Laboratories and laser workshops need to raise and lower cameras, samples and small fixtures on an optical bench under remote control. Hand-cranked jacks are slow and can't be repeated from a script. The product is a motorised scissor lift stage: a flat platform that rises straight up from a base bolted to the bench.

The stage works indoors, in clean dry air, with occasional moves all day. It must keep its height with the power off, and be movable by hand then. Users fix things to the platform with whatever M6 screws they have, so a long screw must not damage the mechanism. The platform must be adjustable to level from outside after assembly. The user's controller needs a signal at each end of the travel and one home signal, and all wiring must end at one connector.

The maker is a small machine shop working in bar, plate and sheet. It has no part-specific moulds or dies, and one fitter assembles each stage at a bench.

| Item | Target or limit |
|---|---|
| Yearly volume | 120 |
| Platform | 220 x 140 mm, M6 threads on the bench's grid |
| Travel | 110 mm |
| Lowest height | 105 mm at most |
| Payload | 10 kg, centred, lifted from the lowest position |
| Speed | 5 mm/s over the whole travel |
| Platform movement per full motor step | 0.05 mm at most, anywhere |
| Sideways play at the top | 0.3 mm each way at most |
| Overall length | 420 mm at most |
| Mass | 7.5 kg at most |
| Bench | M6 holes on a 25 mm grid |
| Controller | two-phase stepper, 24 to 36 V, 4 A a phase; 5 V for sensors |
| Connector | nine-pin D-sub, male |

# The design

**Which scissor fits under the platform**

A scissor lift is weakest when it is flat, so the lowest position sizes the drive. The first question is how many crosses to use.

One large cross a side is the simplest. With a lowest height of 105 mm and pivots 22 mm in from each outer face, it must open from 61 to 171 mm. Even 190 mm arms, which use the whole platform length, then leave the upper supports between 7 and 90 mm from the centre at the top. A centred load lies just outside them. Two stacks in line keep fixed pivots at x = ±90 mm at every height. A single tier in half the length can't rise 110 mm, so each stack has two tiers. That makes sixteen equal arms.

The arm length follows from the ends of the stroke. At the bottom the two driven blocks almost meet at the centre, with the moving pivots 78.4 mm from the fixed ones. At the top, half of each neighbouring block and a buffer need 22 mm between pivots. Each tier must gain 55 mm between those positions, and 82 mm arms do that: √(82² − 78.4²) = 24 mm and √(82² − 22²) = 79 mm. Longer arms give less travel in the same stroke, and shorter ones lie flatter and need more thrust. The stage is therefore 92 mm high at the bottom and 202 mm at the top.

**Where to push**

A screw with opposed threads can push two nuts apart at the base or at mid height. In the base the motor stays still and so does its cable. A 56.4 mm motor fits there if I raise the base pivots by 7 mm, and the stage still closes to 99 mm. But each side's whole thrust then enters the ends of the lower arms and bends its way up to the upper tier. At mid height it divides equally between the tiers. I choose mid height and accept that motor and connector rise with the drive, half as far as the platform.

The drive hangs on the motor end's middle pivots. Two 10 mm rods run from its block through both nut blocks and keep it from tipping. The motor's 1.06 kg acts 105 mm outside the pivots, which is 1.1 N·m. The far nut block is at least 101 mm away on the other side, so the rods see about 11 N from it.

**Thrust, screw and motor**

The payload is 98 N. The platform group, about 1.4 kg, rises fully, and about 3.7 kg of arms, blocks and drive rises half as far, which adds some 32 N. At the bottom the platform moves 2 × 78.4 / 24 = 6.5 times as far as a nut. Each nut therefore pushes 130 × 6.53 / 2 = 425 N, or about 480 N with pivot friction.

The step limit picks the pitch. A 1.8° step on a 1 mm lead moves the platform 0.005 × 6.5 = 0.033 mm at worst. The ordinary M12 pitch of 1.75 mm would give 0.057 mm and miss. M12 x 1 has a lead angle of 1.6° against a friction angle near 10°, so it holds the load without a brake.

At a friction of 0.15 the torque is 2 × 480 N × 5.7 mm × 0.20 = 1.1 N·m, and poor grease at 0.2 takes it to 1.4. A 42 mm motor usually holds about half a newton metre, so I take a 57 mm class motor rated 2.3 N·m at 4 A. I expect 1.7 N·m from it at the 46 rpm that the bottom needs. For 5 mm/s at the top the screw turns at 540 rpm, but there it needs only about 0.1 N·m.

Motor, coupling and screw stand in line, which the length limit allows. A matched pair of angular contact bearings locates the screw in the coupling housing. The housing is as large as the motor frame and clears the rod supports' feet by 1.8 mm at the bottom. That gap and the closing arms can crush fingers, so folding guards must cover both before release, and come off for the bench and levelling screws; their room beside the cable loop has to be worked out. A knob on the rear shaft gives hand movement.

Polyurethane buffers stop the nuts just beyond each limit. Neither face turns, so a stalled screw doesn't jam like a tightened bolt.

**Arms, pivots and guides**

The arms run in two layers a side, with a 0.5 mm washer between. Pivots are 8 mm journals with 0.015 mm of play, and a 25 N wave washer at each takes out the end play. The three middle blocks have their trunnions turned in one piece with them. On a nut block each arm pushes back with 480 / 4 = 120 N, 6.1 and 16.6 mm from the root: 2.7 N·m, or 54 MPa in brass. The four sliders are aluminium with pressed steel studs, and run on bronze-lined bushes along 10 mm hardened rods.

The right-hand thread is cut in its brass block. The left-hand one is in a separate brass nut that turns in its block. Turning it moves the far stack alone, so the fitter levels the platform lengthwise from the open end and clamps the nut with a plate. Across the stage, level rests on the accuracy of the arms and lugs. At the bottom, arms 0.05 mm too long raise their tier by 82 × 0.05 / 24 = 0.17 mm, and two such tiers on one side tip the platform 0.34 mm in the 98 mm between the sides. Four jack screws in the base take that out at one height by tipping the whole stage. At the top the same arms tip the platform only 2 × 82 × 0.05 / 79 = 0.10 mm, so a stage levelled at the bottom is 0.24 mm out the other way there, and its travel leans 110 × 0.34 / 98 = 0.38 mm sideways.

**Plates and shop work**

At 120 stages a year the shop mills plates, arms, lugs and supports from 6061, turns pins and studs, and laser-cuts the few sheet pieces. Steel plates would add about 1.7 kg each and break the mass limit. Lugs and supports are separate pieces let into the plates, because milling them from solid would turn most of a thick slab into chips.

Nineteen M6 threads in the platform include the 50 mm grid. All are blind, because a slider passes 2 mm below. Six M6 bench screws go in from above with the stage raised, when the arms stand clear of them. The M6 x 10 jack screws are reached in the same way, with a 3 mm key. Each stands 13 mm from a corner bench screw, so that tightening hardly bends the base, and its tip lands between the bench's holes. The middle bench screw on the raised side is left out, because it stands 41 mm from the nearest jack screw and would bend the base. The stage tips about its far edge, 128 mm away, so 0.34 mm in 98 mm takes 0.45 mm, or under half a turn once the tips touch the bench.

**Sensors and wiring**

The base sliders leave only 2 mm over the base, so three 10 mm high optical sensors sit in an 8.5 mm deep well. One bent flag serves all three and touches none. Each sensor can shift 1 mm either way from below.

Four winding wires, three signals, 5 V and common fill the nine pins exactly. The connector rides on the housing. Two thin cables loop from it to the base, are tied along one edge and pass under the arms in a groove.

**Putting it together**

The guides, platform, drive and cable harness are built separately. Sensors and harness go onto the bare base, then lugs and guide. Gauge blocks hold the drive while the lower crosses are closed, and then the platform while the upper ones are. Levelling and sensor setting come last. Setting a sensor later means taking the stage off the bench.

**Check against the brief**

- Platform and lowest height: met, at 220 x 140 and 92 mm.
- Travel: 110 mm by geometry, to be tested. At the low limit the buffer clears the far nut block by only 0.18 mm, and levelling shifts that block. If they touch too early, the buffer must be made shorter.
- Payload: met on calculation. The drive gives about 205 N at the bottom against 130 N. To be tested with used grease.
- Speed: to be tested. The controller must vary the screw speed from 46 to 540 rpm.
- Step: met, 0.033 mm at the bottom and finer above.
- Holding without power: met, by the lead angle.
- Sideways play: to be tested. I estimate 0.26 mm each way at the top.
- Length and mass: met, at 372 mm and 6.5 kg.
- Levelling: met at any one height, lengthwise at the timing nut and across the stage at the jack screws, which raise whichever side is low. How firmly the stage then sits on the bench has to be tested.
- Bench grid, blind threads, signals and connector: met.
- Hand movement: to be tested with the payload at the bottom, where 1.1 N·m on a 39 mm knob is 56 N at the rim.
- Indoor use all day: anodised, blackened and greased parts suit clean dry air. Wear of the threads and heat of the motor over a day's moves are to be tested.
- Volume: no piece needs a part-specific mould or die, but 120 a year isn't shown until the hours of the shop and its fitter are worked out.

Two weak spots remain. The motor's stall torque, about 1.9 N·m, gives 231 N at the bottom but can press with about 2.8 kN near the top if the platform is blocked. I work out 170 to 300 MPa in the brass trunnions then, and the upper figure is close to yield, and 2.8 kN also crushes a hand. The stage's instructions must therefore make it a condition for every controller that each start begins with a run down to the low limit, with nothing under the platform, to learn the height, and that the current then falls as the platform rises: 0.2 N·m at the top, twice what is needed there, leaves 2.8 × 0.2 / 1.9 = 0.3 kN, which can still hurt and has to be measured. The brief doesn't say that the users' controllers can lower their current with height, so the buyer has still to be asked. The cable loop also hangs outside one long side, where it can be caught, and a cover for it has to be worked out together with the guards. Until then the protection of fingers and cables is missed: the model has neither the guards nor that cover.

design.py (build123d, millimetres) builds the pieces and their assembly, and ends with product, the parts list, where each made piece names the folder of its shop programs. Its other words: bodies: what moves as one, the first standing still; joins: how the copies of a body hold; joints: a tree, each at 0 in the pose drawn; loops: pins that close a linkage; couples: gears, screws, belts and cables; cables: drawn only; order: each copy with the way it comes from, and how far; show: about six seconds of the product at work; carries: the load of its use; yearly: how many are made in a year; spec: the ratings, loads, sizes and flows of such a product; drives: what moves each axis; tools: tool points with their payload; tolerances: datums, sizes and fits that matter, by piece. Part 1 of 2:

FILE: design.py
"""Motorized scissor lift stage: 220 x 140 platform, 110 travel, 10 kg."""
import math

from build123d import *


# Linkage. x runs along the screw toward the motor, y across the stage.
TRAVEL = 110
PAYLOAD = 10
ARM_L = 82  # between the end holes
TIER = 48.5
TIER_LOW = 24
TIER_HIGH = TIER_LOW + TRAVEL / 2
OUTER_X = 90  # the fixed pivots
PIVOT_H = 10  # pivots and rods over a plate
PIVOT_D = 8
PLAY = 0.015  # of a journal in its hole, H7/g6
PILOT_FIT = 0.04  # of a spigot in its seat
LEAD_IN = 0.3
EDGE = 0.5
SHEET_R = 1.5  # corners of laser-cut pieces

# Plates
PLATE_L, PLATE_W, PLATE_T, PLATE_R = 220, 140, 12, 2
GRID = 50  # two pitches of a 25 mm optical breadboard
END_HOLE = (95, 32.5)
TOP_M6 = [(0, 0), (0, GRID), (GRID, 0), (GRID, GRID), (32, 32), (75, 0), END_HOLE]  # one quarter of the pattern
TOP_M4 = [(17.5, 17.5), (GRID, 17.5), (86, 13)]
BENCH_HOLES = [(0, GRID), (GRID, GRID)]  # for M6 bench screws
JACK, JACK_L, JACK_SINK = (40, 58), 10, 1  # M6 set screws that level the stage across; their tips land between the bench's holes
CLEAR = {2.5: 2.9, 3: 3.4, 4: 4.5, 5: 5.5, 6: 6.6}  # ISO 273 medium
CBORE = {2.5: 5, 4: 8, 5: 11, 6: 11}
PITCH = {2.5: 0.45, 3: 0.5, 4: 0.7, 5: 0.8, 6: 1, 8: 1, 12: 1}
TOP_DEPTHS = {6: (8.5, 10), 4: (7, 8.2)}  # tapped and drilled; blind, so that no user's screw reaches a slider or arm
BENCH_SINK, LUG_SINK, SUPPORT_SINK = 6.5, 4.1, 5.7
SLOT_DEPTH, SLOT_PLAY = 6, 0.06
POCKET_DEPTH, POCKET_R = 2, 2.8  # a rod support is let into its plate, and stops on the pocket's inner wall
WELL_DEPTH, WELL_R = 8.5, 3.5  # sinks the sensors below the sliders
WELL_X, WELL_Y = (-17, 66), (-19, 20)
BAY_X, BAY_Y, BAY_DEPTH = (10, 34), (12, 36), 6.5  # holds the cables' clip
GROOVE_END, GROOVE_W = 58, 7  # takes the cables from the base's edge under the arms
EDGE_RUN_Y, BASE_TIE_X, TIE_SINK = 64.5, (103, 74, 32), 9  # three ties hold the cables along the base's edge

# Arms, in two layers a side
ARM_W, ARM_T, ARM_WEB, LAND = 18, 10, 8, 6  # a land reaches LAND from each hole
WASHER_T, WASHER_D, SHIM_D = 0.5, 14, 12
WAVE_BORE, WAVE_T, WAVE_H, WAVE_PUSH = 8.2, 0.15, 0.6, 25  # a wave washer, 1.08 high when free, takes the end play out of each pivot
INNER_Y = 39  # inner face of the inner layer
OUTER_Y = INNER_Y + ARM_T + WASHER_T  # inner face of the outer layer
SHOULDER_Y = OUTER_Y + ARM_T
SPRING_ROOM = WAVE_H + WASHER_T  # the wave washer and the shim that it pushes on
SEAT_Y = INNER_Y - SPRING_ROOM

# Lugs and rod supports
LUG_W, LUG_R, LUG_FILLET, LUG_SCREW = 16, 9, 3, 13
LUG_FOOT = PLATE_L - 2 * OUTER_X
DOWEL_D, DOWEL_L, DOWEL_IN, DOWEL_PRESS, DOWEL_PLAY = 3, 8, 4.5, 0.02, 0.01  # places each lug along its slot
DOWEL_OUT = DOWEL_L - DOWEL_IN
DOWEL_HOLE = DOWEL_OUT + 0.5
DOWEL_DRILL, DOWEL_AIR = 2.8, 0.6  # the drilled hole runs on beyond the reamer
SUPPORT_X, SUPPORT_W, SUPPORT_T, FOOT_R, HEEL_R = 91, 56, 9, 2, 3
SUPPORT_H, FOOT_T, ROD_H = 20 + POCKET_DEPTH, 4 + POCKET_DEPTH, PIVOT_H + POCKET_DEPTH  # from the support's sole
FOOT_L = PLATE_L / 2 - SUPPORT_X
SUPPORT_SCREW = (100, 15)
SUPPORT_BORE = SUPPORT_T + 0.5  # runs out over the foot
ROD_D, ROD_PLAY, SET_L = 10, 0.02, 4  # SET_L: length of the set screws
GUIDE_Y, GUIDE_L = 15, 2 * SUPPORT_X
DRIVE_ROD_Y, DRIVE_ROD_L = 25, 185

# Cross blocks: the three middle ones have their trunnions turned on, the sliders have steel studs
BLOCK_L, BOSS_D = 70, 14
SLIDER_T, SLIDER_H = 15, 16
NUT_T, MID_H, DRIVE_T = 15, 20, 16
BUSH_D = 12  # wrapped bush 10 x 12 x 15
STUD_DEPTH, STUD_HOLE, PRESS, COLLAR_D, COLLAR_T = 13, 13.5, 0.035, 12, 1  # H7/u7: the fit holds a stud while its locknut is tightened
BOSS_Y = SEAT_Y - COLLAR_T  # of a slider
PIVOT_END = 7.5  # M6 beyond the shoulder, flush with its locknut
RELIEF_W, RELIEF_D, THREAD_LEAD = 1.5, 4.7, 0.7
LOCKNUT_H = 7

# Drive line; these sizes are x in the product
LEAD, SCREW_D = 1, 12  # M12 x 1, right-handed at the motor end and left-handed beyond the middle
SCREW_TIP, NECK_D, THREAD_START, THREAD_END = -91, 10.5, 3, 80
# Beyond each limit a nut runs onto a polyurethane buffer of about 2600 N/mm: on the other nut at the bottom, on the drive block at the top.
# Neither face turns, so a stalled screw comes free with three quarters of the torque that drove it in
BUFFER_D, BUFFER_BORE, BUFFER_L, BUFFER_PRESS = 18, 12.6, 10, 0.1
LOW_BUFFER_SINK, HIGH_BUFFER_SINK = 2, 4.7  # they touch 0.09 and 1.2 of a nut's travel beyond the limits
SCREW_CLEAR = 13
# The left-hand thread is in a bush that turns in its block: turned until the platform is level, and clamped from the open end
TIMING_D, TIMING_SEAT, TIMING_PROUD, NOSE_D, NOSE_L = 16, 13, 0.2, 14.4, 7
TIMING_L = TIMING_SEAT + TIMING_PROUD
TIMING_L_BAND, TIMING_SEAT_BAND = 0.07, 0.05  # plus or minus
KEEPER_L, KEEPER_T, KEEPER_BORE, KEEPER_SCREW, KEEPER_TAP, KEEPER_DRILL = 37, 3, 14.8, 13.5, 8.5, 10.5
HOUSING_X = OUTER_X + DRIVE_T / 2
HOUSING_L, FRAME, HOUSING_R = 59, 56.4, 3
MOTOR_X = HOUSING_X + HOUSING_L
SPIGOT_D, SPIGOT_L, LIP_T, LIP_D, LIP_RELIEF_D, LIP_RELIEF = 16, 3, 2, 13, 18, 0.5
JOURNAL_D, BEARING_D, BEARING_W = 8, 22, 7  # 708A angular contact pair, back to back
NIP_T, NIP_BORE = 0.3, 16  # chosen at fitting, so that the seated retainer nips the outer rings
BEARING_X = HOUSING_X + LIP_T
PAIR_END = BEARING_X + 2 * BEARING_W
RETAINER_X = PAIR_END + NIP_T
RETAINER_D, RETAINER_T = 37.5, 3
SPACER_D, SPACER_L = 11.5, 4
SCREW_NUT_AF, SCREW_NUT_L = 13, 6
SEAT_D, SEAT_X, SCREW_END = 6, 124.5, 135
COUPLING_D, COUPLING_L, HUB_L, CLAMP_Y = 25, 30, 8, 7.5
CLAMP_X = [SEAT_X + HUB_L / 2, SEAT_X + COUPLING_L - HUB_L / 2]
KEY_HOLE = 7  # reaches the coupling's screws from below
BLOCK_SCREW = (14, 5)  # four screws draw retainer, housing and drive block together
MOTOR_TAP, MOTOR_DRILL = 10, 12.5

# NEMA 23 motor and knob
MOTOR_L, FLANGE_T, FRONT_T, REAR_T, FLANGE_R = 76, 4.5, 8, 11, 4
MOTOR_PITCH, MOTOR_HOLE, PILOT_D, PILOT_H, PILOT_PLAY = 47.14, 5.1, 38.1, 1.6, 0.05
NOTCH, NOTCH_R, NOTCH_BLEND = 19, 4.5, 2.2
REAR_RECESS = (50, 0.5)
SHAFT_D, SHAFT_L, SHAFT_FLAT, FLAT_L, ROTOR_D = 8, 21, 0.5, 15, 35
PLUG_L, PLUG_OUT, PLUG_W, SOCKET_WALL, PLUG_PROUD = 9, 9, 20, 1, 1.5
PLUG_GRIP = 0.1
KNOB_X, KNOB_D, KNOB_W, KNOB_CHAMFER = 237, 39, 15, 1.5
KNOB_HUB_D, KNOB_HUB_L, KNOB_BORE, KNOB_SCREW = 16, 10, 19, 4

# DE-9 connector (IEC 60807-3) and its cover
COVER_X, COVER_L, COVER_H, COVER_T, COVER_R = 121, 40, 17, 16, 1
COVER_SCREW, COVER_SINK = (4.7, 5), 2.7
ROOM_FROM, ROOM_TO, ROOM_H, ROOM_DEPTH, ROOM_R = 9, 38.5, 13, 11, 3
DSUB_AT, DSUB_PITCH, DSUB_CUT = 24, 25, (19.6, 11.2)
DSUB_FLANGE, DSUB_SHELL, DSUB_PIN = (30.8, 12.5, 0.8), (17.8, 9.2, 6), 2.77
CABLE_HOLE, CABLE_Y = 5, 5.5
GROMMET_HOLE, GROMMET_D, GROMMET_LIP, LEAD_D, THIN_D = 6, 9, 1.5, 4, 2
SLEEVE_D, SLEEVE_COLLAR = 5.2, (7, 1)  # lines the base cables' hole
TIE_W, TIE_T, TIE_HEAD, TIE_AT = 2.5, 1, (5, 4.7, 3.6), (12.6, 34.6)  # strain reliefs inside the cover

# Limit switches and home sensor: three like optical slot sensors in a row, and one flag that passes through them
FLOOR_Z, BAY_Z = PLATE_T - WELL_DEPTH, PLATE_T - BAY_DEPTH
SMALL_WASHER, CLIP_WASHER = (6, 2.7, 0.5), (9, 4.3, 0.8)  # ISO 7089 M2.5 and M4
FLAG_T, FLAG_W, FLAG_EDGE, FLAG_TOP, FLAG_SCREW = 1, 19, 8, 6, 3.5
BLADE_FROM, BLADE_L, BLADE_LOW = 2.5, 6.5, -12.5  # from the slider's face, and below its axis
SENSOR_W, SENSOR_T, SENSOR_H, SENSOR_GAP, SENSOR_SLOT, SENSOR_FOOT, SENSOR_PITCH = 13.4, 6, 10, 6, 6, (7, 3), 8
SENSOR_SOCKET, SENSOR_PLUG, PLUG_IN = (8, 6, 5), (6.4, 7.5, 3.4), 4.5
SENSOR_Y = -(FLAG_W - FLAG_T) / 2
FOOT_AT = -(SENSOR_T + SENSOR_FOOT[0]) / 2  # its screws, from the beam
# Each sensor is screwed from under the base through two slots, so that it can be set at any height of the finished stage
SET_TRAVEL, SET_SINK, SET_RECESS, SEAT_T, SEAT_W = 2, 2, 6.5, 2, 6.5
CLIP_AT, CLIP_D, CLIP_T, CLIP_W, CLIP_REACH = (17, 28), 4, 1.2, 10, 10


def inner_x(tier):
    """Where the sliding pivots stand when a cross is so high."""
    return OUTER_X - math.sqrt(ARM_L**2 - tier**2)


def slope(tier):
    return math.degrees(math.asin(tier / ARM_L))


def quarters(points):
    """The points mirrored about both centre lines."""
    return sorted({(a * x + 0.0, b * y + 0.0) for x, y in points for a in (1, -1) for b in (1, -1)})


INNER_X = inner_x(TIER)
CROSS_X = (OUTER_X + INNER_X) / 2
LOW_Z = PLATE_T + PIVOT_H
MID_Z = LOW_Z + TIER
HIGH_Z = MID_Z + TIER
TOP_Z = HIGH_Z + PIVOT_H  # underside of the platform
BASE_LUG_Y, TOP_LUG_Y = INNER_Y + ARM_T / 2, OUTER_Y + ARM_T / 2
# The blade's edges cut the beams at the two ends of the travel, and at its middle
BEAMS = {"low": inner_x(TIER_LOW) - SLIDER_T / 2 - BLADE_L, "home": inner_x((TIER_LOW + TIER_HIGH) / 2) - SLIDER_T / 2 - BLADE_L, "high": inner_x(TIER_HIGH) - SLIDER_T / 2 - BLADE_FROM}
SENSOR_SCREWS = [(x + FOOT_AT, SENSOR_Y + side * SENSOR_PITCH / 2) for x in BEAMS.values() for side in (-1, 1)]
BASE_TIES = [(x, EDGE_RUN_Y) for x in BASE_TIE_X]
CLIP_SCREW = (CLIP_AT[0] + CLIP_REACH, CLIP_AT[1])
BLOCK_HOLES = quarters([BLOCK_SCREW[::-1]])
MOTOR_HOLES = quarters([(MOTOR_PITCH / 2,) * 2])
UP = (Align.CENTER, Align.CENTER, Align.MIN)
DOWN = (Align.CENTER, Align.CENTER, Align.MAX)


def lug_screws(lug_y):
    return quarters([(OUTER_X + k * LUG_SCREW, lug_y) for k in (-1, 1)])


def turned(profile):
    """A solid of revolution about z from (radius, z) corners."""
    with BuildPart() as body:
        with BuildSketch(Plane.XZ):
            Polygon(*profile, align=None)
        revolve(axis=Axis.Z)
    return body.part


def bore(d, depth, through=False):
    """Cutter for a fitting hole that runs down from z = 0, with a lead-in at each mouth."""
    r = d / 2
    far = [(r, LEAD_IN - depth), (r + LEAD_IN, -depth)] if through else [(r, -depth)]
    return turned([(0, 0), (r + LEAD_IN, 0), (r, -LEAD_IN), *far, (0, -depth)])


def blind_thread(size, tapped, drilled):
    """Cutter for a blind tapped hole that runs down from z = 0."""
    r = (size - PITCH[size]) / 2
    return turned([(0, 0), (size / 2, 0), (size / 2, -tapped), (r, -tapped), (r, -drilled), (0, -drilled - r * math.tan(math.radians(20)))])


def dowel_hole(d, depth):
    """Cutter for a blind reamed hole that runs down from z = 0."""
    return turned([(0, 0), (d / 2 + LEAD_IN, 0), (d / 2, -LEAD_IN), (d / 2, -depth), (DOWEL_DRILL / 2, -depth), (DOWEL_DRILL / 2, -depth - DOWEL_AIR), (0, -depth - DOWEL_AIR)])


def recess(outline, depth):
    """Cutter for a pocket that runs down from z = 0, with a lead-in round its rim."""
    with BuildPart() as body:
        extrude(outline, -depth)
        with BuildSketch():
            add(outline)
            offset(amount=LEAD_IN)
        extrude(amount=-LEAD_IN, taper=45)
    return body.part


# ---------------------------------------------------------------- plates
def slot_outline():
    """A lug's slot, about its mouth in the plate's end."""
    with BuildSketch() as outline:
        SlotCenterToCenter(2 * LUG_FOOT, ARM_T + SLOT_PLAY)
    return outline.sketch


def pocket_outline():
    """A rod support's pocket, about its mouth in the plate's end."""
    with BuildSketch() as outline:
        RectangleRounded(2 * (FOOT_L + SUPPORT_T), SUPPORT_W + SLOT_PLAY, POCKET_R)
    return outline.sketch


def plate(lug_y):
    """What both plates share. The outside lies on z = 0; the lugs' slots and the supports' pockets open upward."""
    with BuildPart() as body:
        with BuildSketch():
            RectangleRounded(PLATE_L, PLATE_W, PLATE_R)
        extrude(amount=PLATE_T)
        chamfer(body.edges().filter_by(Plane.XY), EDGE)
        for outline, y, depth in ((slot_outline(), lug_y, SLOT_DEPTH), (pocket_outline(), 0, POCKET_DEPTH)):
            with Locations(*[(*point, PLATE_T) for point in quarters([(PLATE_L / 2, y)])]):
                add(recess(outline, depth), mode=Mode.SUBTRACT)
        with Locations(*[(*point, PLATE_T - SLOT_DEPTH) for point in quarters([(OUTER_X, lug_y)])]):
            add(dowel_hole(DOWEL_D + DOWEL_PLAY, DOWEL_HOLE), mode=Mode.SUBTRACT)
        for points, size, sink in ((lug_screws(lug_y), 4, LUG_SINK), (quarters([SUPPORT_SCREW]), 5, SUPPORT_SINK)):
            with Locations(*points):
                Cylinder(CLEAR[size] / 2, PLATE_T, align=UP, mode=Mode.SUBTRACT)
                Cylinder(CBORE[size] / 2, sink, align=UP, mode=Mode.SUBTRACT)
    return body.part


def well_outline():
    with BuildSketch() as outline:
        with Locations((WELL_X[0], WELL_Y[0])):
            RectangleRounded(WELL_X[1] - WELL_X[0], WELL_Y[1] - WELL_Y[0], WELL_R, align=Align.MIN)
    return outline.sketch


def bay_outline():
    with BuildSketch() as outline:
        with Locations((BAY_X[0], BAY_Y[0])):
            RectangleRounded(BAY_X[1] - BAY_X[0], BAY_Y[1] - BAY_Y[0], WELL_R, align=Align.MIN)
    return outline.sketch


def groove_outline():
    with BuildSketch() as outline:
        with Locations((CLIP_AT[0], (CLIP_AT[1] + GROOVE_END) / 2)):
            SlotCenterToCenter(GROOVE_END - CLIP_AT[1], GROOVE_W, rotation=90)
    return outline.sketch


def make_base_plate():
    with BuildPart() as body:
        add(plate(BASE_LUG_Y))
        for outline, depth in ((well_outline(), WELL_DEPTH), (bay_outline(), BAY_DEPTH), (groove_outline(), BAY_DEPTH)):
            with BuildSketch(Plane.XY.offset(PLATE_T)):
                add(outline)
            extrude(amount=-depth, mode=Mode.SUBTRACT)
        for width, depth in ((CLEAR[2.5], FLOOR_Z), (SET_RECESS, SET_SINK)):
            with BuildSketch():
                with Locations(*SENSOR_SCREWS):
                    SlotCenterToCenter(SET_TRAVEL, width)
            extrude(amount=depth, mode=Mode.SUBTRACT)
        with Locations(*[(x, y, PLATE_T) for x, y in quarters(BENCH_HOLES)]):
            CounterBoreHole(CLEAR[6] / 2, CBORE[6] / 2, BENCH_SINK)
        with Locations(*BASE_TIES):
            Cylinder(CLEAR[4] / 2, PLATE_T, align=UP, mode=Mode.SUBTRACT)
            Cylinder(CBORE[4] / 2, TIE_SINK, align=UP, mode=Mode.SUBTRACT)
        with Locations(*quarters([JACK])):
            Cylinder(6 / 2, PLATE_T, align=UP, mode=Mode.SUBTRACT)
        with Locations(*quarters([END_HOLE]), CLIP_SCREW):
            Cylinder(4 / 2, PLATE_T, align=UP, mode=Mode.SUBTRACT)
    return body.part


def make_top_plate():
    with BuildPart() as body:
        add(plate(TOP_LUG_Y))
        for points, size in ((TOP_M6, 6), (TOP_M4, 4)):
            with Locations(*quarters(points)):
                add(blind_thread(size, *TOP_DEPTHS[size]), rotation=(180, 0, 0), mode=Mode.SUBTRACT)
    return body.part


def lug_outline():
    with BuildSketch() as outline:
        Circle(LUG_R)
        Rectangle(LUG_W, 2 * LUG_R, mode=Mode.INTERSECT)
        Rectangle(LUG_W, PIVOT_H, align=(Align.CENTER, Align.MAX))
        with Locations((0, -PIVOT_H)):
            Rectangle(LUG_FOOT, SLOT_DEPTH, align=(Align.CENTER, Align.MAX))
        fillet(outline.vertices().filter_by(lambda v: abs(v.Y + PIVOT_H) < 0.01 and abs(v.X) < LUG_W), LUG_FILLET)
    return outline.sketch


def make_pivot_lug():
    """About its pivot, which runs along z; the foot lies toward -y."""
    with BuildPart() as body:
        extrude(lug_outline(), ARM_T / 2, both=True)
        chamfer(body.faces().sort_by(Axis.Y)[0].edges(), LEAD_IN)
        with Locations(Plane.XZ.offset(PIVOT_H + SLOT_DEPTH)):
            add(dowel_hole(DOWEL_D - DOWEL_PRESS, DOWEL_IN), mode=Mode.SUBTRACT)
        with Locations((0, 0, ARM_T / 2)):
            add(bore(PIVOT_D, ARM_T, True), mode=Mode.SUBTRACT)
        with Locations(Plane.XZ.offset(PIVOT_H)):
            with GridLocations(2 * LUG_SCREW, 0, 2, 1):
                Cylinder(4 / 2, SLOT_DEPTH, align=UP, mode=Mode.SUBTRACT)
    return body.part


def support_outline():
    with BuildSketch() as outline:
        with Locations((-SUPPORT_T, 0)):
            Rectangle(SUPPORT_T + FOOT_L, SUPPORT_W, align=(Align.MIN, Align.CENTER))
        fillet(outline.vertices().group_by(Axis.X)[-1], FOOT_R)
        fillet(outline.vertices().group_by(Axis.X)[0], HEEL_R)
    return outline.sketch


def make_rod_support():
    """Stands on z = 0 with the upright's outer face on x = 0."""
    with BuildPart() as body:
        extrude(support_outline(), SUPPORT_H)
        chamfer(body.edges().group_by(Axis.Z)[0], LEAD_IN)
        with Locations((0, 0, FOOT_T)):
            Box(FOOT_L, SUPPORT_W, SUPPORT_H, align=(Align.MIN, Align.CENTER, Align.MIN), mode=Mode.SUBTRACT)
        with Locations(*[Location((-SUPPORT_T, side * GUIDE_Y, ROD_H), (0, -90, 0)) for side in (-1, 1)]):
            add(bore(ROD_D, SUPPORT_BORE), mode=Mode.SUBTRACT)
        with Locations(*[(-SUPPORT_T / 2, side * GUIDE_Y, ROD_H) for side in (-1, 1)]):
            Cylinder(4 / 2, SUPPORT_H, align=UP, mode=Mode.SUBTRACT)
        with Locations(*[(SUPPORT_SCREW[0] - SUPPORT_X, side * SUPPORT_SCREW[1]) for side in (-1, 1)]):
            Cylinder(5 / 2, FOOT_T, align=UP, mode=Mode.SUBTRACT)
    return body.part


def rod(length):
    with BuildPart() as body:
        Cylinder((ROD_D - ROD_PLAY) / 2, length, align=UP)
        chamfer(body.edges().filter_by(GeomType.CIRCLE), EDGE)
    return body.part


def make_guide_rod():
    return rod(GUIDE_L)


def make_drive_rod():
    return rod(DRIVE_ROD_L)


# ---------------------------------------------------------------- linkage
def make_arm():
    with BuildPart() as body:
        with BuildSketch():
            SlotCenterToCenter(ARM_L, ARM_W)
        extrude(amount=ARM_T / 2, both=True)
        chamfer(body.edges().filter_by(Plane.XY), EDGE)
        with Locations(*[(x * ARM_L / 4, 0, z * (ARM_WEB + ARM_T) / 2) for x in (-1, 1) for z in (-1, 1)]):
            Box(ARM_L / 2 - 2 * LAND, ARM_W, ARM_T, mode=Mode.SUBTRACT)
        with Locations(*[(k * ARM_L / 2, 0, ARM_T / 2) for k in (-1, 0, 1)]):
            add(bore(PIVOT_D, ARM_T, True), mode=Mode.SUBTRACT)
    return body.part


def threaded_end(shoulder):
    """Corners of a journal's shoulder, thread relief and M6 end."""
    r, tip = (PIVOT_D - PLAY) / 2, shoulder + PIVOT_END
    return [(r, shoulder - LEAD_IN), (r - LEAD_IN, shoulder), (RELIEF_D / 2, shoulder), (RELIEF_D / 2, shoulder + RELIEF_W),
            (6 / 2, shoulder + RELIEF_W), (6 / 2, tip - THREAD_LEAD), (6 / 2 - THREAD_LEAD, tip), (0, tip)]


def block_ends(y):
    """On both ends of a cross block, with z pointing outward."""
    return [Location((0, side * y, 0), (-90 * side, 0, 0)) for side in (-1, 1)]


def cross_block(thick, high, rod_y, rod_hole):
    """A bar along y. The rods run along z, and x is its height."""
    with BuildPart() as body:
        Box(high, BLOCK_L, thick)
        with Locations(*[(0, side * rod_y, thick / 2) for side in (-1, 1)]):
            add(bore(rod_hole, thick, True), mode=Mode.SUBTRACT)
    return body.part


def make_slider():
    with BuildPart() as body:
        add(cross_block(SLIDER_T, SLIDER_H, GUIDE_Y, BUSH_D))
        with Locations(*block_ends(BOSS_Y)):
            Cylinder(BOSS_D / 2, BOSS_Y - BLOCK_L / 2, align=DOWN)
            add(bore(PIVOT_D, STUD_HOLE), mode=Mode.SUBTRACT)
        with GridLocations(0, 2 * FLAG_SCREW, 1, 2):
            Hole(3 / 2)  # for the flag
    return body.part


def middle_block(thick):
    """With a boss and a trunnion for two arms on each end."""
    trunnion = turned([(0, BLOCK_L / 2), (BOSS_D / 2, BLOCK_L / 2), (BOSS_D / 2, SEAT_Y), ((PIVOT_D - PLAY) / 2, SEAT_Y), *threaded_end(SHOULDER_Y)])
    with BuildPart() as body:
        add(cross_block(thick, MID_H, DRIVE_ROD_Y, ROD_D))
        with Locations(*block_ends(0)):
            add(trunnion)
    return body.part


def make_right_nut_block():
    with BuildPart() as body:
        add(middle_block(NUT_T))
        Hole(SCREW_D / 2)
        with Locations(Plane.XY.offset(-NUT_T / 2)):
            add(bore(BUFFER_D, LOW_BUFFER_SINK), rotation=(180, 0, 0), mode=Mode.SUBTRACT)
    return body.part


def make_left_nut_block():
    with BuildPart() as body:
        add(middle_block(NUT_T))
        Hole(SCREW_CLEAR / 2)
        with Locations(Location((0, 0, -NUT_T / 2), (180, 0, 0))):
            add(bore(TIMING_D, TIMING_SEAT), mode=Mode.SUBTRACT)
            with GridLocations(0, 2 * KEEPER_SCREW, 1, 2):
                add(blind_thread(4, KEEPER_TAP, KEEPER_DRILL), mode=Mode.SUBTRACT)
    return body.part


TIMING_R = (TIMING_D - ROD_PLAY) / 2
TIMING_NUT = [(NOSE_D / 2 - LEAD_IN, TIMING_L + NOSE_L), (NOSE_D / 2, TIMING_L + NOSE_L - LEAD_IN), (NOSE_D / 2, TIMING_L), (TIMING_R, TIMING_L), (TIMING_R, LEAD_IN), (TIMING_R - LEAD_IN, 0)]


def make_timing_nut():
    """Along z from the end that bottoms in the block; the nose is knurled."""
    return turned([(SCREW_D / 2, 0), (SCREW_D / 2, TIMING_L + NOSE_L), *TIMING_NUT])


def keeper_blank():
    with BuildSketch() as blank:
        RectangleRounded(MID_H, KEEPER_L, 2 * SHEET_R)
        Circle(KEEPER_BORE / 2, mode=Mode.SUBTRACT)
        with GridLocations(0, 2 * KEEPER_SCREW, 1, 2):
            Circle(CLEAR[4] / 2, mode=Mode.SUBTRACT)
    return blank.sketch


def make_timing_clamp():
    """Bears on the timing nut's shoulder, which stands proud of the block; the screws draw its ends down onto the block."""
    with BuildPart() as body:
        extrude(keeper_blank(), KEEPER_T)
    return body.part


def make_drive_block():
    with BuildPart() as body:
        add(middle_block(DRIVE_T))
        Hole(SCREW_CLEAR / 2)
        with Locations((0, 0, DRIVE_T / 2)):
            add(bore(SPIGOT_D, SPIGOT_L + EDGE), mode=Mode.SUBTRACT)
        with Locations(Plane.XY.offset(-DRIVE_T / 2)):
            add(bore(BUFFER_D, HIGH_BUFFER_SINK), rotation=(180, 0, 0), mode=Mode.SUBTRACT)
        with Locations(*BLOCK_HOLES):
            Hole(4 / 2)
        with Locations(*[Location((0, side * DRIVE_ROD_Y, 0), (0, -90, 0)) for side in (-1, 1)]):
            Cylinder(4 / 2, MID_H, align=UP, mode=Mode.SUBTRACT)
    return body.part


LONG_SHOULDER = SHOULDER_Y - BOSS_Y
SHORT_SHOULDER = LONG_SHOULDER - ARM_T - WASHER_T
PIN_SHOULDER = (SHOULDER_Y - SEAT_Y) / 2
STUD_SEAT = [((PIVOT_D + PRESS) / 2 - LEAD_IN, -STUD_DEPTH), ((PIVOT_D + PRESS) / 2, 2 * LEAD_IN - STUD_DEPTH), ((PIVOT_D + PRESS) / 2, 0), (COLLAR_D / 2, 0)]


def stud(shoulder):
    """Pressed into a slider up to its collar, which lies on z = 0."""
    return turned([(0, -STUD_DEPTH), *STUD_SEAT, (COLLAR_D / 2, COLLAR_T), ((PIVOT_D - PLAY) / 2, COLLAR_T), *threaded_end(shoulder)])


def make_long_stud():
    return stud(LONG_SHOULDER)


def make_short_stud():
    return stud(SHORT_SHOULDER)


def make_pivot_pin():
    half = threaded_end(PIN_SHOULDER)
    return turned([(r, -z) for r, z in reversed(half)] + half)


def ring(outside, inside, length, edge=0.0):
    with BuildPart() as body:
        Cylinder(outside / 2, length, align=UP)
        Hole(inside / 2)
        if edge:
            chamfer(body.edges().filter_by(GeomType.CIRCLE), edge)
    return body.part


ARM_SPACER_BORE = 8.1


def make_arm_spacer():
    # Fills the inner layer on a top slider's stud
    return ring(BOSS_D, ARM_SPACER_BORE, OUTER_Y - INNER_Y, LEAD_IN)


# ---------------------------------------------------------------- drive
LOCK_X = PAIR_END + SPACER_L
LOCK_RELIEF_D, CENTRE_D = 6.6, 2.5


def make_lead_screw():
    """Along z, with the sizes of the drive line."""
    # The threads are chased on the lathe and lapped with their nuts instead of ground
    r, neck, journal, seat, c = SCREW_D / 2, NECK_D / 2, JOURNAL_D / 2, SEAT_D / 2, (SCREW_D - NECK_D) / 2
    cone = CENTRE_D / 2 / math.tan(math.radians(30))
    run_out = [(neck, THREAD_START), (r, THREAD_START)]
    return turned([(0, SCREW_TIP + cone), (CENTRE_D / 2, SCREW_TIP), (neck, SCREW_TIP), (r, SCREW_TIP + c), *[(a, -z) for a, z in reversed(run_out)], *run_out,
                   (r, THREAD_END - c), (neck, THREAD_END), (neck, BEARING_X), (journal, BEARING_X), (journal, LOCK_X - 2 * RELIEF_W), (LOCK_RELIEF_D / 2, LOCK_X - 2 * RELIEF_W),
                   (LOCK_RELIEF_D / 2, LOCK_X - RELIEF_W), (journal, LOCK_X - RELIEF_W), (journal, SEAT_X - EDGE), (journal - EDGE, SEAT_X), (seat, SEAT_X),
                   (seat, SCREW_END - EDGE), (seat - EDGE, SCREW_END), (CENTRE_D / 2, SCREW_END), (0, SCREW_END - cone)])


def make_housing():
    """Along z from the drive block's face; x points down in the product."""
    floor = RETAINER_X - HOUSING_X
    with BuildPart() as body:
        with BuildSketch():
            RectangleRounded(FRAME, FRAME, HOUSING_R)
        extrude(amount=HOUSING_L)
        Cylinder((SPIGOT_D - PILOT_FIT) / 2, SPIGOT_L, align=DOWN)
        chamfer(body.edges().group_by(Axis.Z)[0], LEAD_IN)
        with Locations((0, 0, HOUSING_L)):
            add(bore(PILOT_D + PILOT_PLAY, HOUSING_L - floor), mode=Mode.SUBTRACT)  # NEMA 23 pilot
            with Locations(*MOTOR_HOLES):
                add(blind_thread(4, MOTOR_TAP, MOTOR_DRILL), mode=Mode.SUBTRACT)
        with Locations((0, 0, floor)):
            add(bore(BEARING_D, RETAINER_X - BEARING_X), mode=Mode.SUBTRACT)
            Hole(LIP_RELIEF_D / 2, RETAINER_X - BEARING_X + LIP_RELIEF)
            Hole(LIP_D / 2)
            with Locations(*BLOCK_HOLES):
                Hole(CLEAR[4] / 2, floor)
        with Locations(*[Location((0, CLAMP_Y, x - HOUSING_X), (0, 90, 0)) for x in CLAMP_X]):
            Cylinder(KEY_HOLE / 2, FRAME, align=UP, mode=Mode.SUBTRACT)
        with Locations(*[Location((side * COVER_SCREW[1], 0, COVER_X + COVER_SCREW[0] - HOUSING_X), (-90, 0, 0)) for side in (-1, 1)]):
            Cylinder(2.5 / 2, FRAME, align=UP, mode=Mode.SUBTRACT)
    return body.part


def make_bearing_retainer():
    with BuildPart() as body:
        add(ring(RETAINER_D, LIP_RELIEF_D, RETAINER_T, LEAD_IN))
        with Locations(*BLOCK_HOLES):
            Hole(CLEAR[4] / 2)
    return body.part


SPACER_BORE = 8.03


def make_bearing_spacer():
    return ring(SPACER_D, SPACER_BORE, SPACER_L, LEAD_IN)


def make_buffer():
    return ring(BUFFER_D + BUFFER_PRESS, BUFFER_BORE, BUFFER_L, LEAD_IN)


def make_knob():
    """Along z from the hub's face; the rim is knurled."""
    with BuildPart() as body:
        with Locations((0, 0, KNOB_HUB_L)):
            Cylinder(KNOB_D / 2, KNOB_W, align=UP)
        chamfer(body.edges().filter_by(GeomType.CIRCLE), KNOB_CHAMFER)
        Cylinder(KNOB_HUB_D / 2, KNOB_HUB_L, align=UP)
        chamfer(body.edges().group_by(Axis.Z)[0], EDGE)
        add(bore(SPACER_BORE, KNOB_BORE), rotation=(180, 0, 0), mode=Mode.SUBTRACT)
        with Locations(Location((0, 0, KNOB_SCREW), (90, 0, 0))):
            Cylinder(3 / 2, KNOB_HUB_D, align=UP, mode=Mode.SUBTRACT)
    return body.part


def make_connector_cover():
    """Its open side lies on z = 0, its inner end at x = 0."""
    with BuildPart() as body:
        with BuildSketch():
            RectangleRounded(COVER_L, COVER_H, COVER_R, align=(Align.MIN, Align.CENTER))
        extrude(amount=COVER_T)
        with BuildSketch():
            with Locations(((ROOM_FROM + ROOM_TO) / 2, 0)):
                RectangleRounded(ROOM_TO - ROOM_FROM, ROOM_H, ROOM_R)
        extrude(amount=ROOM_DEPTH, mode=Mode.SUBTRACT)
        with BuildSketch():
            with Locations((DSUB_AT, 0)):
                RectangleRounded(*DSUB_CUT, ROOM_R)  # DE-9 front-mount cut-out
                with GridLocations(DSUB_PITCH, 0, 2, 1):
                    Circle(3 / 2)
        extrude(amount=COVER_T, mode=Mode.SUBTRACT)
        with Locations(*[(COVER_SCREW[0], side * COVER_SCREW[1], COVER_T) for side in (-1, 1)]):
            CounterBoreHole(CLEAR[2.5] / 2, CBORE[2.5] / 2, COVER_SINK)
        with Locations(Location((COVER_L / 2, 0, CABLE_Y), (0, 90, 0))):
            Cylinder(CABLE_HOLE / 2, COVER_L, align=DOWN, mode=Mode.SUBTRACT)
            Cylinder(GROMMET_HOLE / 2, COVER_L, align=UP, mode=Mode.SUBTRACT)
    return body.part


# ---------------------------------------------------------------- limits
def switch_plate_blank():
    with BuildSketch() as blank:
        RectangleRounded(SEAT_W, SENSOR_W, SHEET_R)
    return blank.sketch


def make_switch_plate():
    """Lies on a sensor's foot as the nut of both its screws."""
    with BuildPart() as body:
        extrude(switch_plate_blank(), SEAT_T)
        with GridLocations(0, SENSOR_PITCH, 1, 2):
            Hole(2.5 / 2)
    return body.part


FLAG_BEND = FLAG_W / 2 - 2 * FLAG_T  # where the bend begins; its inner radius is one thickness
FLAG_LOW = -SLIDER_H / 2  # only the blade hangs lower than the slider


def flag_leaf(reach):
    with BuildSketch() as leaf:
        Polygon((-FLAG_EDGE, FLAG_TOP), (-FLAG_EDGE, FLAG_LOW), (reach, FLAG_LOW), (reach, FLAG_TOP), align=None)
        with GridLocations(2 * FLAG_SCREW, 0, 2, 1):
            Circle(CLEAR[3] / 2, mode=Mode.SUBTRACT)
    return leaf.sketch


def make_flag():
    """Lies on z = 0 against the slider, with y upward: the blade stands out and hangs down."""
    with BuildPart() as body:
        extrude(flag_leaf(FLAG_BEND), FLAG_T)
        with BuildSketch(Plane.XZ.offset(-FLAG_TOP)):
            with Locations((FLAG_BEND, 2 * FLAG_T)):
                Circle(2 * FLAG_T)
                Circle(FLAG_T, mode=Mode.SUBTRACT)
                Rectangle(2 * FLAG_T, 2 * FLAG_T, align=(Align.MIN, Align.MAX), mode=Mode.INTERSECT)
            with Locations((FLAG_W / 2, BLADE_L)):
                Rectangle(FLAG_T, BLADE_L - 2 * FLAG_T, align=(Align.MAX, Align.MAX))
        extrude(amount=FLAG_TOP - FLAG_LOW)
        with Locations((FLAG_W / 2, FLAG_LOW, BLADE_L)):
            Box(FLAG_T, FLAG_LOW - BLADE_LOW, BLADE_L - BLADE_FROM, align=Align.MAX)
    return body.part


# ---------------------------------------------------------------- bought parts
def motor_section():
    """The stack's outline, notched at the corners for the screw heads."""
    with BuildSketch() as outline:
        Rectangle(FRAME, FRAME)
        with Locations(*quarters([(FRAME / 2,) * 2])):
            RectangleRounded(FRAME - 2 * NOTCH, FRAME - 2 * NOTCH, NOTCH_R, mode=Mode.SUBTRACT)
        fillet(outline.vertices().filter_by(lambda v: max(abs(v.X), abs(v.Y)) > FRAME / 2 - 0.01), NOTCH_BLEND)
    return outline.sketch


def make_motor_front_cap():
    """All motor parts lie along z from the flange's face."""
    with BuildPart() as body:
        extrude(motor_section(), FRONT_T)
        with BuildSketch():
            RectangleRounded(FRAME, FRAME, FLANGE_R)
            with Locations(*MOTOR_HOLES):
                Circle(MOTOR_HOLE / 2, mode=Mode.SUBTRACT)
        extrude(amount=FLANGE_T)
        Cylinder(PILOT_D / 2, PILOT_H, align=DOWN)
        Hole(SHAFT_D / 2 + 0.05)
    return body.part


def make_motor_stator():
    with BuildPart() as body:
        with BuildSketch(Plane.XY.offset(FRONT_T)):
            add(motor_section())
            Circle(ROTOR_D / 2 + 0.2, mode=Mode.SUBTRACT)
        extrude(amount=MOTOR_L - FRONT_T - REAR_T)
    return body.part


def make_motor_rear_cap():
    with BuildPart() as body:
        with BuildSketch(Plane.XY.offset(MOTOR_L - REAR_T)):
            add(motor_section())
        extrude(amount=REAR_T)
        chamfer(body.edges().group_by(Axis.Z)[-1], EDGE)
        Hole(SHAFT_D / 2 + 0.05)
        with Locations((0, 0, MOTOR_L)):
            Hole(REAR_RECESS[0] / 2, REAR_RECESS[1])
        with Locations((0, FRAME / 2, MOTOR_L)):
            Box(PLUG_W, PLUG_OUT, PLUG_L, align=(Align.CENTER, Align.MIN, Align.MAX))
        add(make_motor_plug(grip=0), mode=Mode.SUBTRACT)
    return body.part


def keyed_plug(wide, long, high):
    """A crimp housing that goes in along -y from y = long; one corner is cut off as its key."""
    with BuildPart() as body:
        Box(wide, long, high, align=(Align.CENTER, Align.MIN, Align.CENTER))
        chamfer(body.edges().filter_by(Axis.Y).group_by(Axis.Z)[-1].sort_by(Axis.X)[-1], high / 4)
    return body.part


def make_motor_plug(grip=PLUG_GRIP):
    """In the rear cap's socket."""
    plug = keyed_plug(PLUG_W - 3 * SOCKET_WALL + grip, PLUG_IN + PLUG_PROUD, PLUG_OUT - 2 * SOCKET_WALL)
    with BuildPart() as body:
        with Locations(Location((0, (FRAME + PLUG_OUT) / 2, MOTOR_L - PLUG_L + PLUG_IN), (-90, 0, 0))):
            add(plug)
    return body.part


def make_motor_rotor():
    with BuildPart() as body:
        with Locations((0, 0, -SHAFT_L)):
            Cylinder(SHAFT_D / 2, MOTOR_L + 2 * SHAFT_L, align=UP)
        chamfer(body.edges().filter_by(GeomType.CIRCLE), EDGE)
        with Locations((0, 0, FRONT_T + EDGE)):
            Cylinder(ROTOR_D / 2, MOTOR_L - FRONT_T - REAR_T - 2 * EDGE, align=UP)
        with Locations(*[(0, SHAFT_FLAT - SHAFT_D / 2, z) for z in (FLAT_L - 2 * SHAFT_L + 2, MOTOR_L + 2)]):
            Box(SHAFT_D, SHAFT_D, SHAFT_L, align=(Align.CENTER, Align.MAX, Align.MIN), mode=Mode.SUBTRACT)
    return body.part


CLAMP_SEAT = 4


def make_coupling():
    """Stainless beam coupling with a slit clamping hub at each end."""
    with BuildPart() as body:
        Cylinder(COUPLING_D / 2, COUPLING_L, align=UP)
        chamfer(body.edges().filter_by(GeomType.CIRCLE), EDGE)
        Hole(SEAT_D / 2)
        with Locations((0, 0, HUB_L)):
            Cylinder(SHAFT_D / 2, COUPLING_L, align=UP, mode=Mode.SUBTRACT)
            Cylinder(SHAFT_D / 2 + EDGE, COUPLING_L - 2 * HUB_L, align=UP, mode=Mode.SUBTRACT)
        for k in range(6):
            with Locations(Location((0, 0, HUB_L + 0.25 + k * (COUPLING_L - 2 * HUB_L - 0.5) / 5), (0, 0, (0, 180, 90, 270, 180, 0)[k]))):
                with Locations((0, -SEAT_D / 2, 0)):
                    Box(COUPLING_D, COUPLING_D, 0.5, align=(Align.CENTER, Align.MIN, Align.CENTER), mode=Mode.SUBTRACT)
        for x in CLAMP_X:
            with Locations((0, 0, x - SEAT_X)):
                Box(1, COUPLING_D, HUB_L, align=(Align.CENTER, Align.MIN, Align.CENTER), mode=Mode.SUBTRACT)
            with Locations(Location((0, CLAMP_Y, x - SEAT_X), (0, 90, 0))):
                Cylinder(3 / 2, COUPLING_D, mode=Mode.SUBTRACT)
                Cylinder(CLEAR[3] / 2, COUPLING_D, align=UP, mode=Mode.SUBTRACT)
                with Locations((0, 0, CLAMP_SEAT)):
                    Cylinder(3, COUPLING_D, align=UP, mode=Mode.SUBTRACT)
    return body.part


def make_bearing_inner():
    return ring(12.5, JOURNAL_D, BEARING_W)


def make_bearing_outer():
    with BuildPart() as body:
        add(ring(BEARING_D, 12.6, BEARING_W))
        chamfer(body.edges().filter_by(GeomType.CIRCLE).group_by(SortBy.RADIUS)[-1], LEAD_IN)
    return body.part


def hexagon_nut(size, flats, high):
    corner = flats / math.sqrt(3)
    cut = (corner - flats / 2) * 0.8
    with BuildPart() as body:
        with BuildSketch():
            RegularPolygon(corner, 6)
        extrude(amount=high)
        add(turned([(size / 2, 0), (flats / 2 - 0.01, 0), (corner + 0.01, cut), (corner + 0.01, high - cut), (flats / 2 - 0.01, high), (size / 2, high)]), mode=Mode.INTERSECT)
    return body.part


def make_locknut():
    """ISO 7040 M6."""
    with BuildPart() as body:
        add(hexagon_nut(6, 10, 5.2))
        add(turned([(3, 5.2), (4.7, 5.2), (4.7, LOCKNUT_H - 0.7), (4, LOCKNUT_H), (3, LOCKNUT_H)]))
    return body.part


def make_screw_locknut():
    return hexagon_nut(JOURNAL_D, SCREW_NUT_AF, SCREW_NUT_L)


def make_bush():
    with BuildPart() as body:
        add(ring(BUSH_D, ROD_D, SLIDER_T, 0.2))
        Box(0.2, BUSH_D, SLIDER_T, align=(Align.CENTER, Align.MAX, Align.MIN), mode=Mode.SUBTRACT)
    return body.part


def socket_screw(size, length, head, high, key):
    """ISO 4762, or with a head lower than 0.9 of the size a button or pan head."""
    top = [(head / 2, high - size / 10), (head / 2 - size / 10, high)] if high > 0.9 * size else [(head / 2, high * 0.3), (head * 0.4, high * 0.7), (head / 4, high)]
    with BuildPart() as body:
        add(turned([(0, -length), (size * 0.38, -length), (size / 2, size * 0.12 - length), (size / 2, 0), (head / 2, 0), *top, (0, high)]))
        with BuildSketch(Plane.XY.offset(high)):
            RegularPolygon(key / 2, 6, major_radius=False)
        extrude(amount=-0.55 * high, mode=Mode.SUBTRACT)
    return body.part


def set_screw(size, length=SET_L):
    """ISO 4026, with a flat point."""
    with BuildPart() as body:
        add(turned([(0, -length), (size * 0.38, -length), (size / 2, size * 0.12 - length), (size / 2, 0), (0, 0)]))
        with BuildSketch():
            RegularPolygon(size / 4, 6, major_radius=False)
        extrude(amount=-0.4 * length, mode=Mode.SUBTRACT)
    return body.part


def d_outline(wide, high, r):
    with BuildSketch() as outline:
        Trapezoid(wide + 2 * r * math.tan(math.radians(10)), high, 80)
        fillet(outline.vertices(), r)
    return outline.sketch


DSUB_PINS = [((k - 2) * DSUB_PIN, -1.42) for k in range(5)] + [((k - 1.5) * DSUB_PIN, 1.42) for k in range(4)]
DSUB_BACK, DSUB_CUP = 4.5, 8


def make_dsub_shell():
    wide, high, tall = DSUB_SHELL
    with BuildPart() as body:
        with BuildSketch():
            RectangleRounded(*DSUB_FLANGE[:2], 1)
            with GridLocations(DSUB_PITCH, 0, 2, 1):
                Circle(3.1 / 2, mode=Mode.SUBTRACT)
        extrude(amount=DSUB_FLANGE[2])
        extrude(d_outline(wide, high, 2.6), DSUB_FLANGE[2] + tall)
        extrude(d_outline(wide - 0.8, high - 0.8, 2.2), DSUB_FLANGE[2] + tall, mode=Mode.SUBTRACT)
    return body.part


def make_dsub_insert():
    wide, high, tall = DSUB_SHELL
    with BuildPart() as body:
        extrude(d_outline(wide - 0.8, high - 0.8, 2.2), DSUB_FLANGE[2])  # leaves the shell's full depth to a DE-9 socket
        extrude(d_outline(wide, high, 2.6), -DSUB_BACK)
        with Locations(*DSUB_PINS):
            Hole(0.5)
    return body.part


def make_dsub_contacts():
    with BuildPart() as body:
        with Locations(*DSUB_PINS):
            Cylinder(0.5, DSUB_SHELL[2], align=UP)
            Cylinder(0.5, DSUB_BACK, align=DOWN)
            with Locations((0, 0, -DSUB_BACK)):
                Cylinder(0.8, DSUB_CUP - DSUB_BACK, align=DOWN)
    return body.part


def make_jack_post():
    with BuildPart() as body:
        with BuildSketch():
            RegularPolygon(4.75 / 2, 6, major_radius=False, rotation=30)
        extrude(amount=5)
        Cylinder(3 / 2, 6, align=DOWN)
        with Locations((0, 0, 5)):
            Hole(2.84 / 2, 4)
    return body.part


PLUG_AT = (SENSOR_T / 2 - SENSOR_SOCKET[0] / 2, SENSOR_W / 2 + SENSOR_SOCKET[1] - PLUG_IN, SENSOR_SOCKET[2] / 2)


def make_sensor_plug():
    return keyed_plug(SENSOR_PLUG[0] + PLUG_GRIP, *SENSOR_PLUG[1:])


def make_slot_sensor():
    """Stands on z = 0 under its beam; the foot lies toward -x, the keyed socket toward +y."""
    plug = keyed_plug(*SENSOR_PLUG)
    with BuildPart() as body:
        Box(SENSOR_T, SENSOR_W, SENSOR_H, align=UP)
        with Locations((0, 0, SENSOR_H)):
            Box(SENSOR_T, SENSOR_GAP, SENSOR_SLOT, align=DOWN, mode=Mode.SUBTRACT)
        with Locations((-SENSOR_T / 2, 0)):
            Box(SENSOR_FOOT[0], SENSOR_W, SENSOR_FOOT[1], align=(Align.MAX, Align.CENTER, Align.MIN))
        with Locations((SENSOR_T / 2, SENSOR_W / 2)):
            Box(*SENSOR_SOCKET, align=(Align.MAX, Align.MIN, Align.MIN))
        with Locations(PLUG_AT):
            add(plug, mode=Mode.SUBTRACT)
        with Locations(*[(FOOT_AT, side * SENSOR_PITCH / 2) for side in (-1, 1)]):
            Hole(CLEAR[2.5] / 2)
    return body.part


def make_dowel():
    """ISO 8734; its lead-in lies on z = 0."""
    return turned([(0, 0), (DOWEL_D / 2 - 0.13, 0), (DOWEL_D / 2, 0.5), (DOWEL_D / 2, DOWEL_L - LEAD_IN), (DOWEL_D / 2 - LEAD_IN, DOWEL_L), (0, DOWEL_L)])


def wave_edge(radius):
    rise = (WAVE_H - WAVE_T) / 2
    return Edge.make_spline([(radius * math.cos(a), radius * math.sin(a), rise + rise * math.cos(3 * a)) for a in map(math.radians, range(0, 360, 10))], periodic=True)


def make_wave_washer():
    """Three waves, at its working height."""
    with BuildPart() as body:
        extrude(Face.make_surface_from_curves(wave_edge(WAVE_BORE / 2), wave_edge(WASHER_D / 2)), amount=WAVE_T, dir=(0, 0, 1))
    return body.part


def make_cable_clip():
    """Nylon P-clip, drawn closed."""
    with BuildPart() as body:
        with BuildSketch(Plane.XZ):
            with Locations((0, CLIP_D / 2 + CLIP_T)):
                Circle(CLIP_D / 2 + CLIP_T)
            Rectangle(CLIP_REACH + CLIP_W / 2, 2 * CLIP_T, align=(Align.MIN, Align.MIN))
            with Locations((0, CLIP_D / 2 + CLIP_T)):
                Circle(CLIP_D / 2, mode=Mode.SUBTRACT)
        extrude(amount=CLIP_W / 2, both=True)
        fillet(body.edges().filter_by(Axis.Z).group_by(Axis.X)[-1], 0.4 * CLIP_W)
        with Locations((CLIP_REACH, 0)):
            Hole(4.4 / 2)
    return body.part


def make_grommet():
    """Its groove runs down from z = 0."""
    wall = COVER_L - ROOM_TO
    with BuildPart() as body:
        with Locations((0, 0, GROMMET_LIP / 2), (0, 0, -wall - GROMMET_LIP / 2)):
            Cylinder(GROMMET_D / 2, GROMMET_LIP)
        fillet(body.edges().filter_by(GeomType.CIRCLE), 0.4 * GROMMET_LIP)
        Cylinder(GROMMET_HOLE / 2, wall, align=DOWN)
        Hole(LEAD_D / 2)
    return body.part


def make_cable_sleeve():
    """Its collar stands on z = 0."""
    with BuildPart() as body:
        Cylinder(SLEEVE_COLLAR[0] / 2, SLEEVE_COLLAR[1], align=UP)
        Cylinder(SLEEVE_D / 2, ROOM_FROM, align=DOWN)
        Hole(LEAD_D / 2)
    return body.part


def make_cable_tie():
    """Drawn closed round a bundle that runs along y."""
    r = LEAD_D / 2
    with BuildPart() as body:
        with Locations((-r - TIE_T / 2, 0, -r)):
            Box(*TIE_HEAD, align=DOWN)
        fillet(body.edges().filter_by(Axis.Z), TIE_T)
        with BuildSketch(Plane.XZ):
            Circle(r + TIE_T)
            Rectangle(r + TIE_T, r + TIE_T, align=(Align.MAX, Align.MAX))
            Circle(r, mode=Mode.SUBTRACT)
        extrude(amount=TIE_W / 2, both=True)
    return body.part

def make_base_tie():
    """Drawn closed round two cables that run along x over z = 0; both legs go down one hole to the head."""
    neck = PLATE_T - TIE_SINK
    with BuildPart() as body:
        with Locations((0, 0, -neck)):
            Box(*TIE_HEAD, align=DOWN)
        fillet(body.edges().filter_by(Axis.Z), TIE_T)
        Box(TIE_W, 2 * TIE_T, neck, align=DOWN)
        with BuildSketch(Plane.YZ):
            with Locations((0, TIE_T + THIN_D / 2)):
                SlotCenterToCenter(THIN_D, THIN_D + 2 * TIE_T)
                SlotCenterToCenter(THIN_D, THIN_D, mode=Mode.SUBTRACT)
        extrude(amount=TIE_W / 2, both=True)
    return body.part


# ---------------------------------------------------------------- where the copies stand
ENDS = {1: "near", -1: "far"}  # near is the motor's end
SIDES = {-1: "front", 1: "back"}
CORNERS = [(end, side) for end in ENDS for side in SIDES]
PIVOTS = {"base": (OUTER_X, LOW_Z), "base slider": (INNER_X, LOW_Z), "lower cross": (CROSS_X, LOW_Z + TIER / 2), "middle": (OUTER_X, MID_Z), "nut": (INNER_X, MID_Z),
          "upper cross": (CROSS_X, MID_Z + TIER / 2), "top": (OUTER_X, HIGH_Z), "top slider": (INNER_X, HIGH_Z)}
ARM_KINDS = {"lower inner": ("lower cross", BASE_LUG_Y, 1), "lower outer": ("lower cross", TOP_LUG_Y, -1), "upper inner": ("upper cross", BASE_LUG_Y, 1), "upper outer": ("upper cross", TOP_LUG_Y, -1)}


def pivot(kind, end, side, y):
    x, z = PIVOTS[kind]
    return [end * x, side * y, z]


def outward(kind, end, side, y, way=1):
    """On a pivot, with z pointing out of the stage's side (way = -1: into it)."""
    return Location(pivot(kind, end, side, y), (-90 * side * way, 0, 0))


def along(x, y=0.0, z=MID_Z, way=1):
    """With z along the screw."""
    return Location((x, y, z), (0, 90 * way, 0))


def on_plate(level, x, y, lift):
    """Measured from the outside of the base or of the platform, with z pointing into the stage."""
    return Location((x, y, lift)) if level == "base" else Location((x, y, TOP_Z + PLATE_T - lift), (180, 0, 0))


LEVELS = {"base": (BASE_LUG_Y, LOW_Z), "top": (TOP_LUG_Y, HIGH_Z)}
FLIP = Rot(180, 0, 0)
PINNED = [(kind, end, side) for kind in ("base", "lower cross", "middle", "upper cross", "top") for end, side in CORNERS if (kind, end) != ("middle", 1)]
ALL_PIVOTS = [(kind, end, side) for kind in PIVOTS for end, side in CORNERS]
# A pivot's spring lies on its inner side; only the top pins go in from outside, with the spring under their outer nut
SPRUNG = {key: 1 if key[0] == "top" else -1 for key in ALL_PIVOTS}
FACES = {(*key, way): (SHOULDER_Y - (ARM_T + WASHER_T) * (key[0] == "base slider") if way > 0 else INNER_Y) for key in ALL_PIVOTS for way in (1, -1)}
SEATS = {(*key, way): FACES[(*key, way)] + way * SPRING_ROOM * (SPRUNG[key] == way) for way, keys in ((1, ALL_PIVOTS), (-1, PINNED)) for key in keys}
COVER_AT = Location((COVER_X, FRAME / 2, MID_Z), (-90, 0, 0))
DSUB_ON = COVER_AT * Pos(DSUB_AT, 0, COVER_T)
FLAG_AT = Plane((INNER_X - SLIDER_T / 2, 0, LOW_Z), x_dir=(0, -1, 0), z_dir=(-1, 0, 0)).location
SENSOR_AT = {name: Location((x, SENSOR_Y, FLOOR_Z)) for name, x in BEAMS.items()}
TIMING_AT = along(TIMING_SEAT - INNER_X - NUT_T / 2, way=-1)

PLACES = {
    "Pivot lug": {(level, end, side): on_plate(level, end * OUTER_X, side * y, LOW_Z) * Rot(90, 0, 0) for level, (y, z) in LEVELS.items() for end, side in CORNERS},
    "Lug dowel": {(level, end, side): on_plate(level, end * OUTER_X, side * y, PLATE_T - SLOT_DEPTH + DOWEL_IN) * FLIP for level, (y, z) in LEVELS.items() for end, side in CORNERS},
    "Lug screw": {(level, x, y): on_plate(level, x, y, LUG_SINK) * FLIP for level in LEVELS for x, y in lug_screws(LEVELS[level][0])},
    "Rod support": {(level, end): on_plate(level, end * SUPPORT_X, 0, PLATE_T - POCKET_DEPTH) * Rot(0, 0, 90 - 90 * end) for level in LEVELS for end in ENDS},
    "Support screw": {(level, x, y): on_plate(level, x, y, SUPPORT_SINK) * FLIP for level in LEVELS for x, y in quarters([SUPPORT_SCREW])},
    "Guide rod": {(level, side): along(-SUPPORT_X, side * GUIDE_Y, z) for level, (y, z) in LEVELS.items() for side in SIDES},
    "Drive rod": {(side,): along(HOUSING_X, side * DRIVE_ROD_Y, way=-1) for side in SIDES},
    "Set screw": {(level, end, side): on_plate(level, end * (SUPPORT_X - SUPPORT_T / 2), side * GUIDE_Y, LOW_Z + (ROD_D - ROD_PLAY) / 2 + SET_L) for level in LEVELS for end, side in CORNERS}
    | {("middle", 1, side): Location((OUTER_X, side * DRIVE_ROD_Y, MID_Z + (ROD_D - ROD_PLAY) / 2 + SET_L)) for side in SIDES},
    "Slider": {(level, end): along(end * INNER_X, 0, z) for level, (y, z) in LEVELS.items() for end in ENDS},
    "Bush": {(level, end, side): along(end * INNER_X - SLIDER_T / 2, side * GUIDE_Y, z) for level, (y, z) in LEVELS.items() for end, side in CORNERS},
    "Short stud": {("base slider", *corner): outward("base slider", *corner, BOSS_Y) for corner in CORNERS},
    "Long stud": {("top slider", *corner): outward("top slider", *corner, BOSS_Y) for corner in CORNERS},
    "Arm spacer": {("top slider", *corner): outward("top slider", *corner, INNER_Y) for corner in CORNERS},
    "Pivot pin": {key: outward(*key, SEATS[(*key, 1)] - PIN_SHOULDER) for key in PINNED},
    "Spring shim": {key: outward(*key, FACES[(*key, way)], way) for key, way in SPRUNG.items()},
    "Wave washer": {key: outward(*key, FACES[(*key, way)] + way * WASHER_T, way) for key, way in SPRUNG.items()},
    "Thrust washer": {key: outward(*key, OUTER_Y - WASHER_T) for key in ALL_PIVOTS if "slider" not in key[0]},
    "Shim": {key: outward(*key[:3], y, key[3]) for key, y in SEATS.items()},
    "Locknut": {key: outward(*key[:3], y + key[3] * WASHER_T, key[3]) for key, y in SEATS.items()},
    "Arm": {(kind, end, side): Location(pivot(cross, end, side, y), (90, 0, end * lean * slope(TIER))) for kind, (cross, y, lean) in ARM_KINDS.items() for end, side in CORNERS},
    "Block screw": {(y, z): along(RETAINER_X + RETAINER_T, y, MID_Z + z) for z, y in BLOCK_HOLES},
    "Motor screw": {(y, z): along(MOTOR_X + FLANGE_T, y, MID_Z + z) for y, z in MOTOR_HOLES},
    "Bearing inner ring": {(k,): along(BEARING_X + k * BEARING_W) for k in range(2)},
    "Bearing outer ring": {(k,): along(BEARING_X + k * BEARING_W) for k in range(2)},
    "Clamp screw": {(x,): Location((x, CLAMP_Y, MID_Z - CLAMP_SEAT)) * FLIP for x in CLAMP_X},
    "Cover screw": {(side,): COVER_AT * Pos(COVER_SCREW[0], side * COVER_SCREW[1], COVER_T - COVER_SINK) for side in SIDES},
    "Jack post": {(k,): DSUB_ON * Pos(k * DSUB_PITCH / 2, 0, DSUB_FLANGE[2]) for k in (-1, 1)},
    "Cable tie": {(x,): Location((COVER_X + x, FRAME / 2 + CABLE_Y, MID_Z), (0, 0, 90)) for x in TIE_AT},
    "Buffer": {("low",): along(INNER_X - NUT_T / 2 + LOW_BUFFER_SINK, way=-1), ("high",): along(OUTER_X - DRIVE_T / 2 + HIGH_BUFFER_SINK, way=-1)},
    "Timing screw": {(side,): TIMING_AT * Pos(0, side * KEEPER_SCREW, TIMING_L + KEEPER_T) for side in SIDES},
    "Limit switch": {(name,): SENSOR_AT[name] for name in ("low", "high")},
    "Sensor plug": {(name,): place * Pos(PLUG_AT) for name, place in SENSOR_AT.items()},
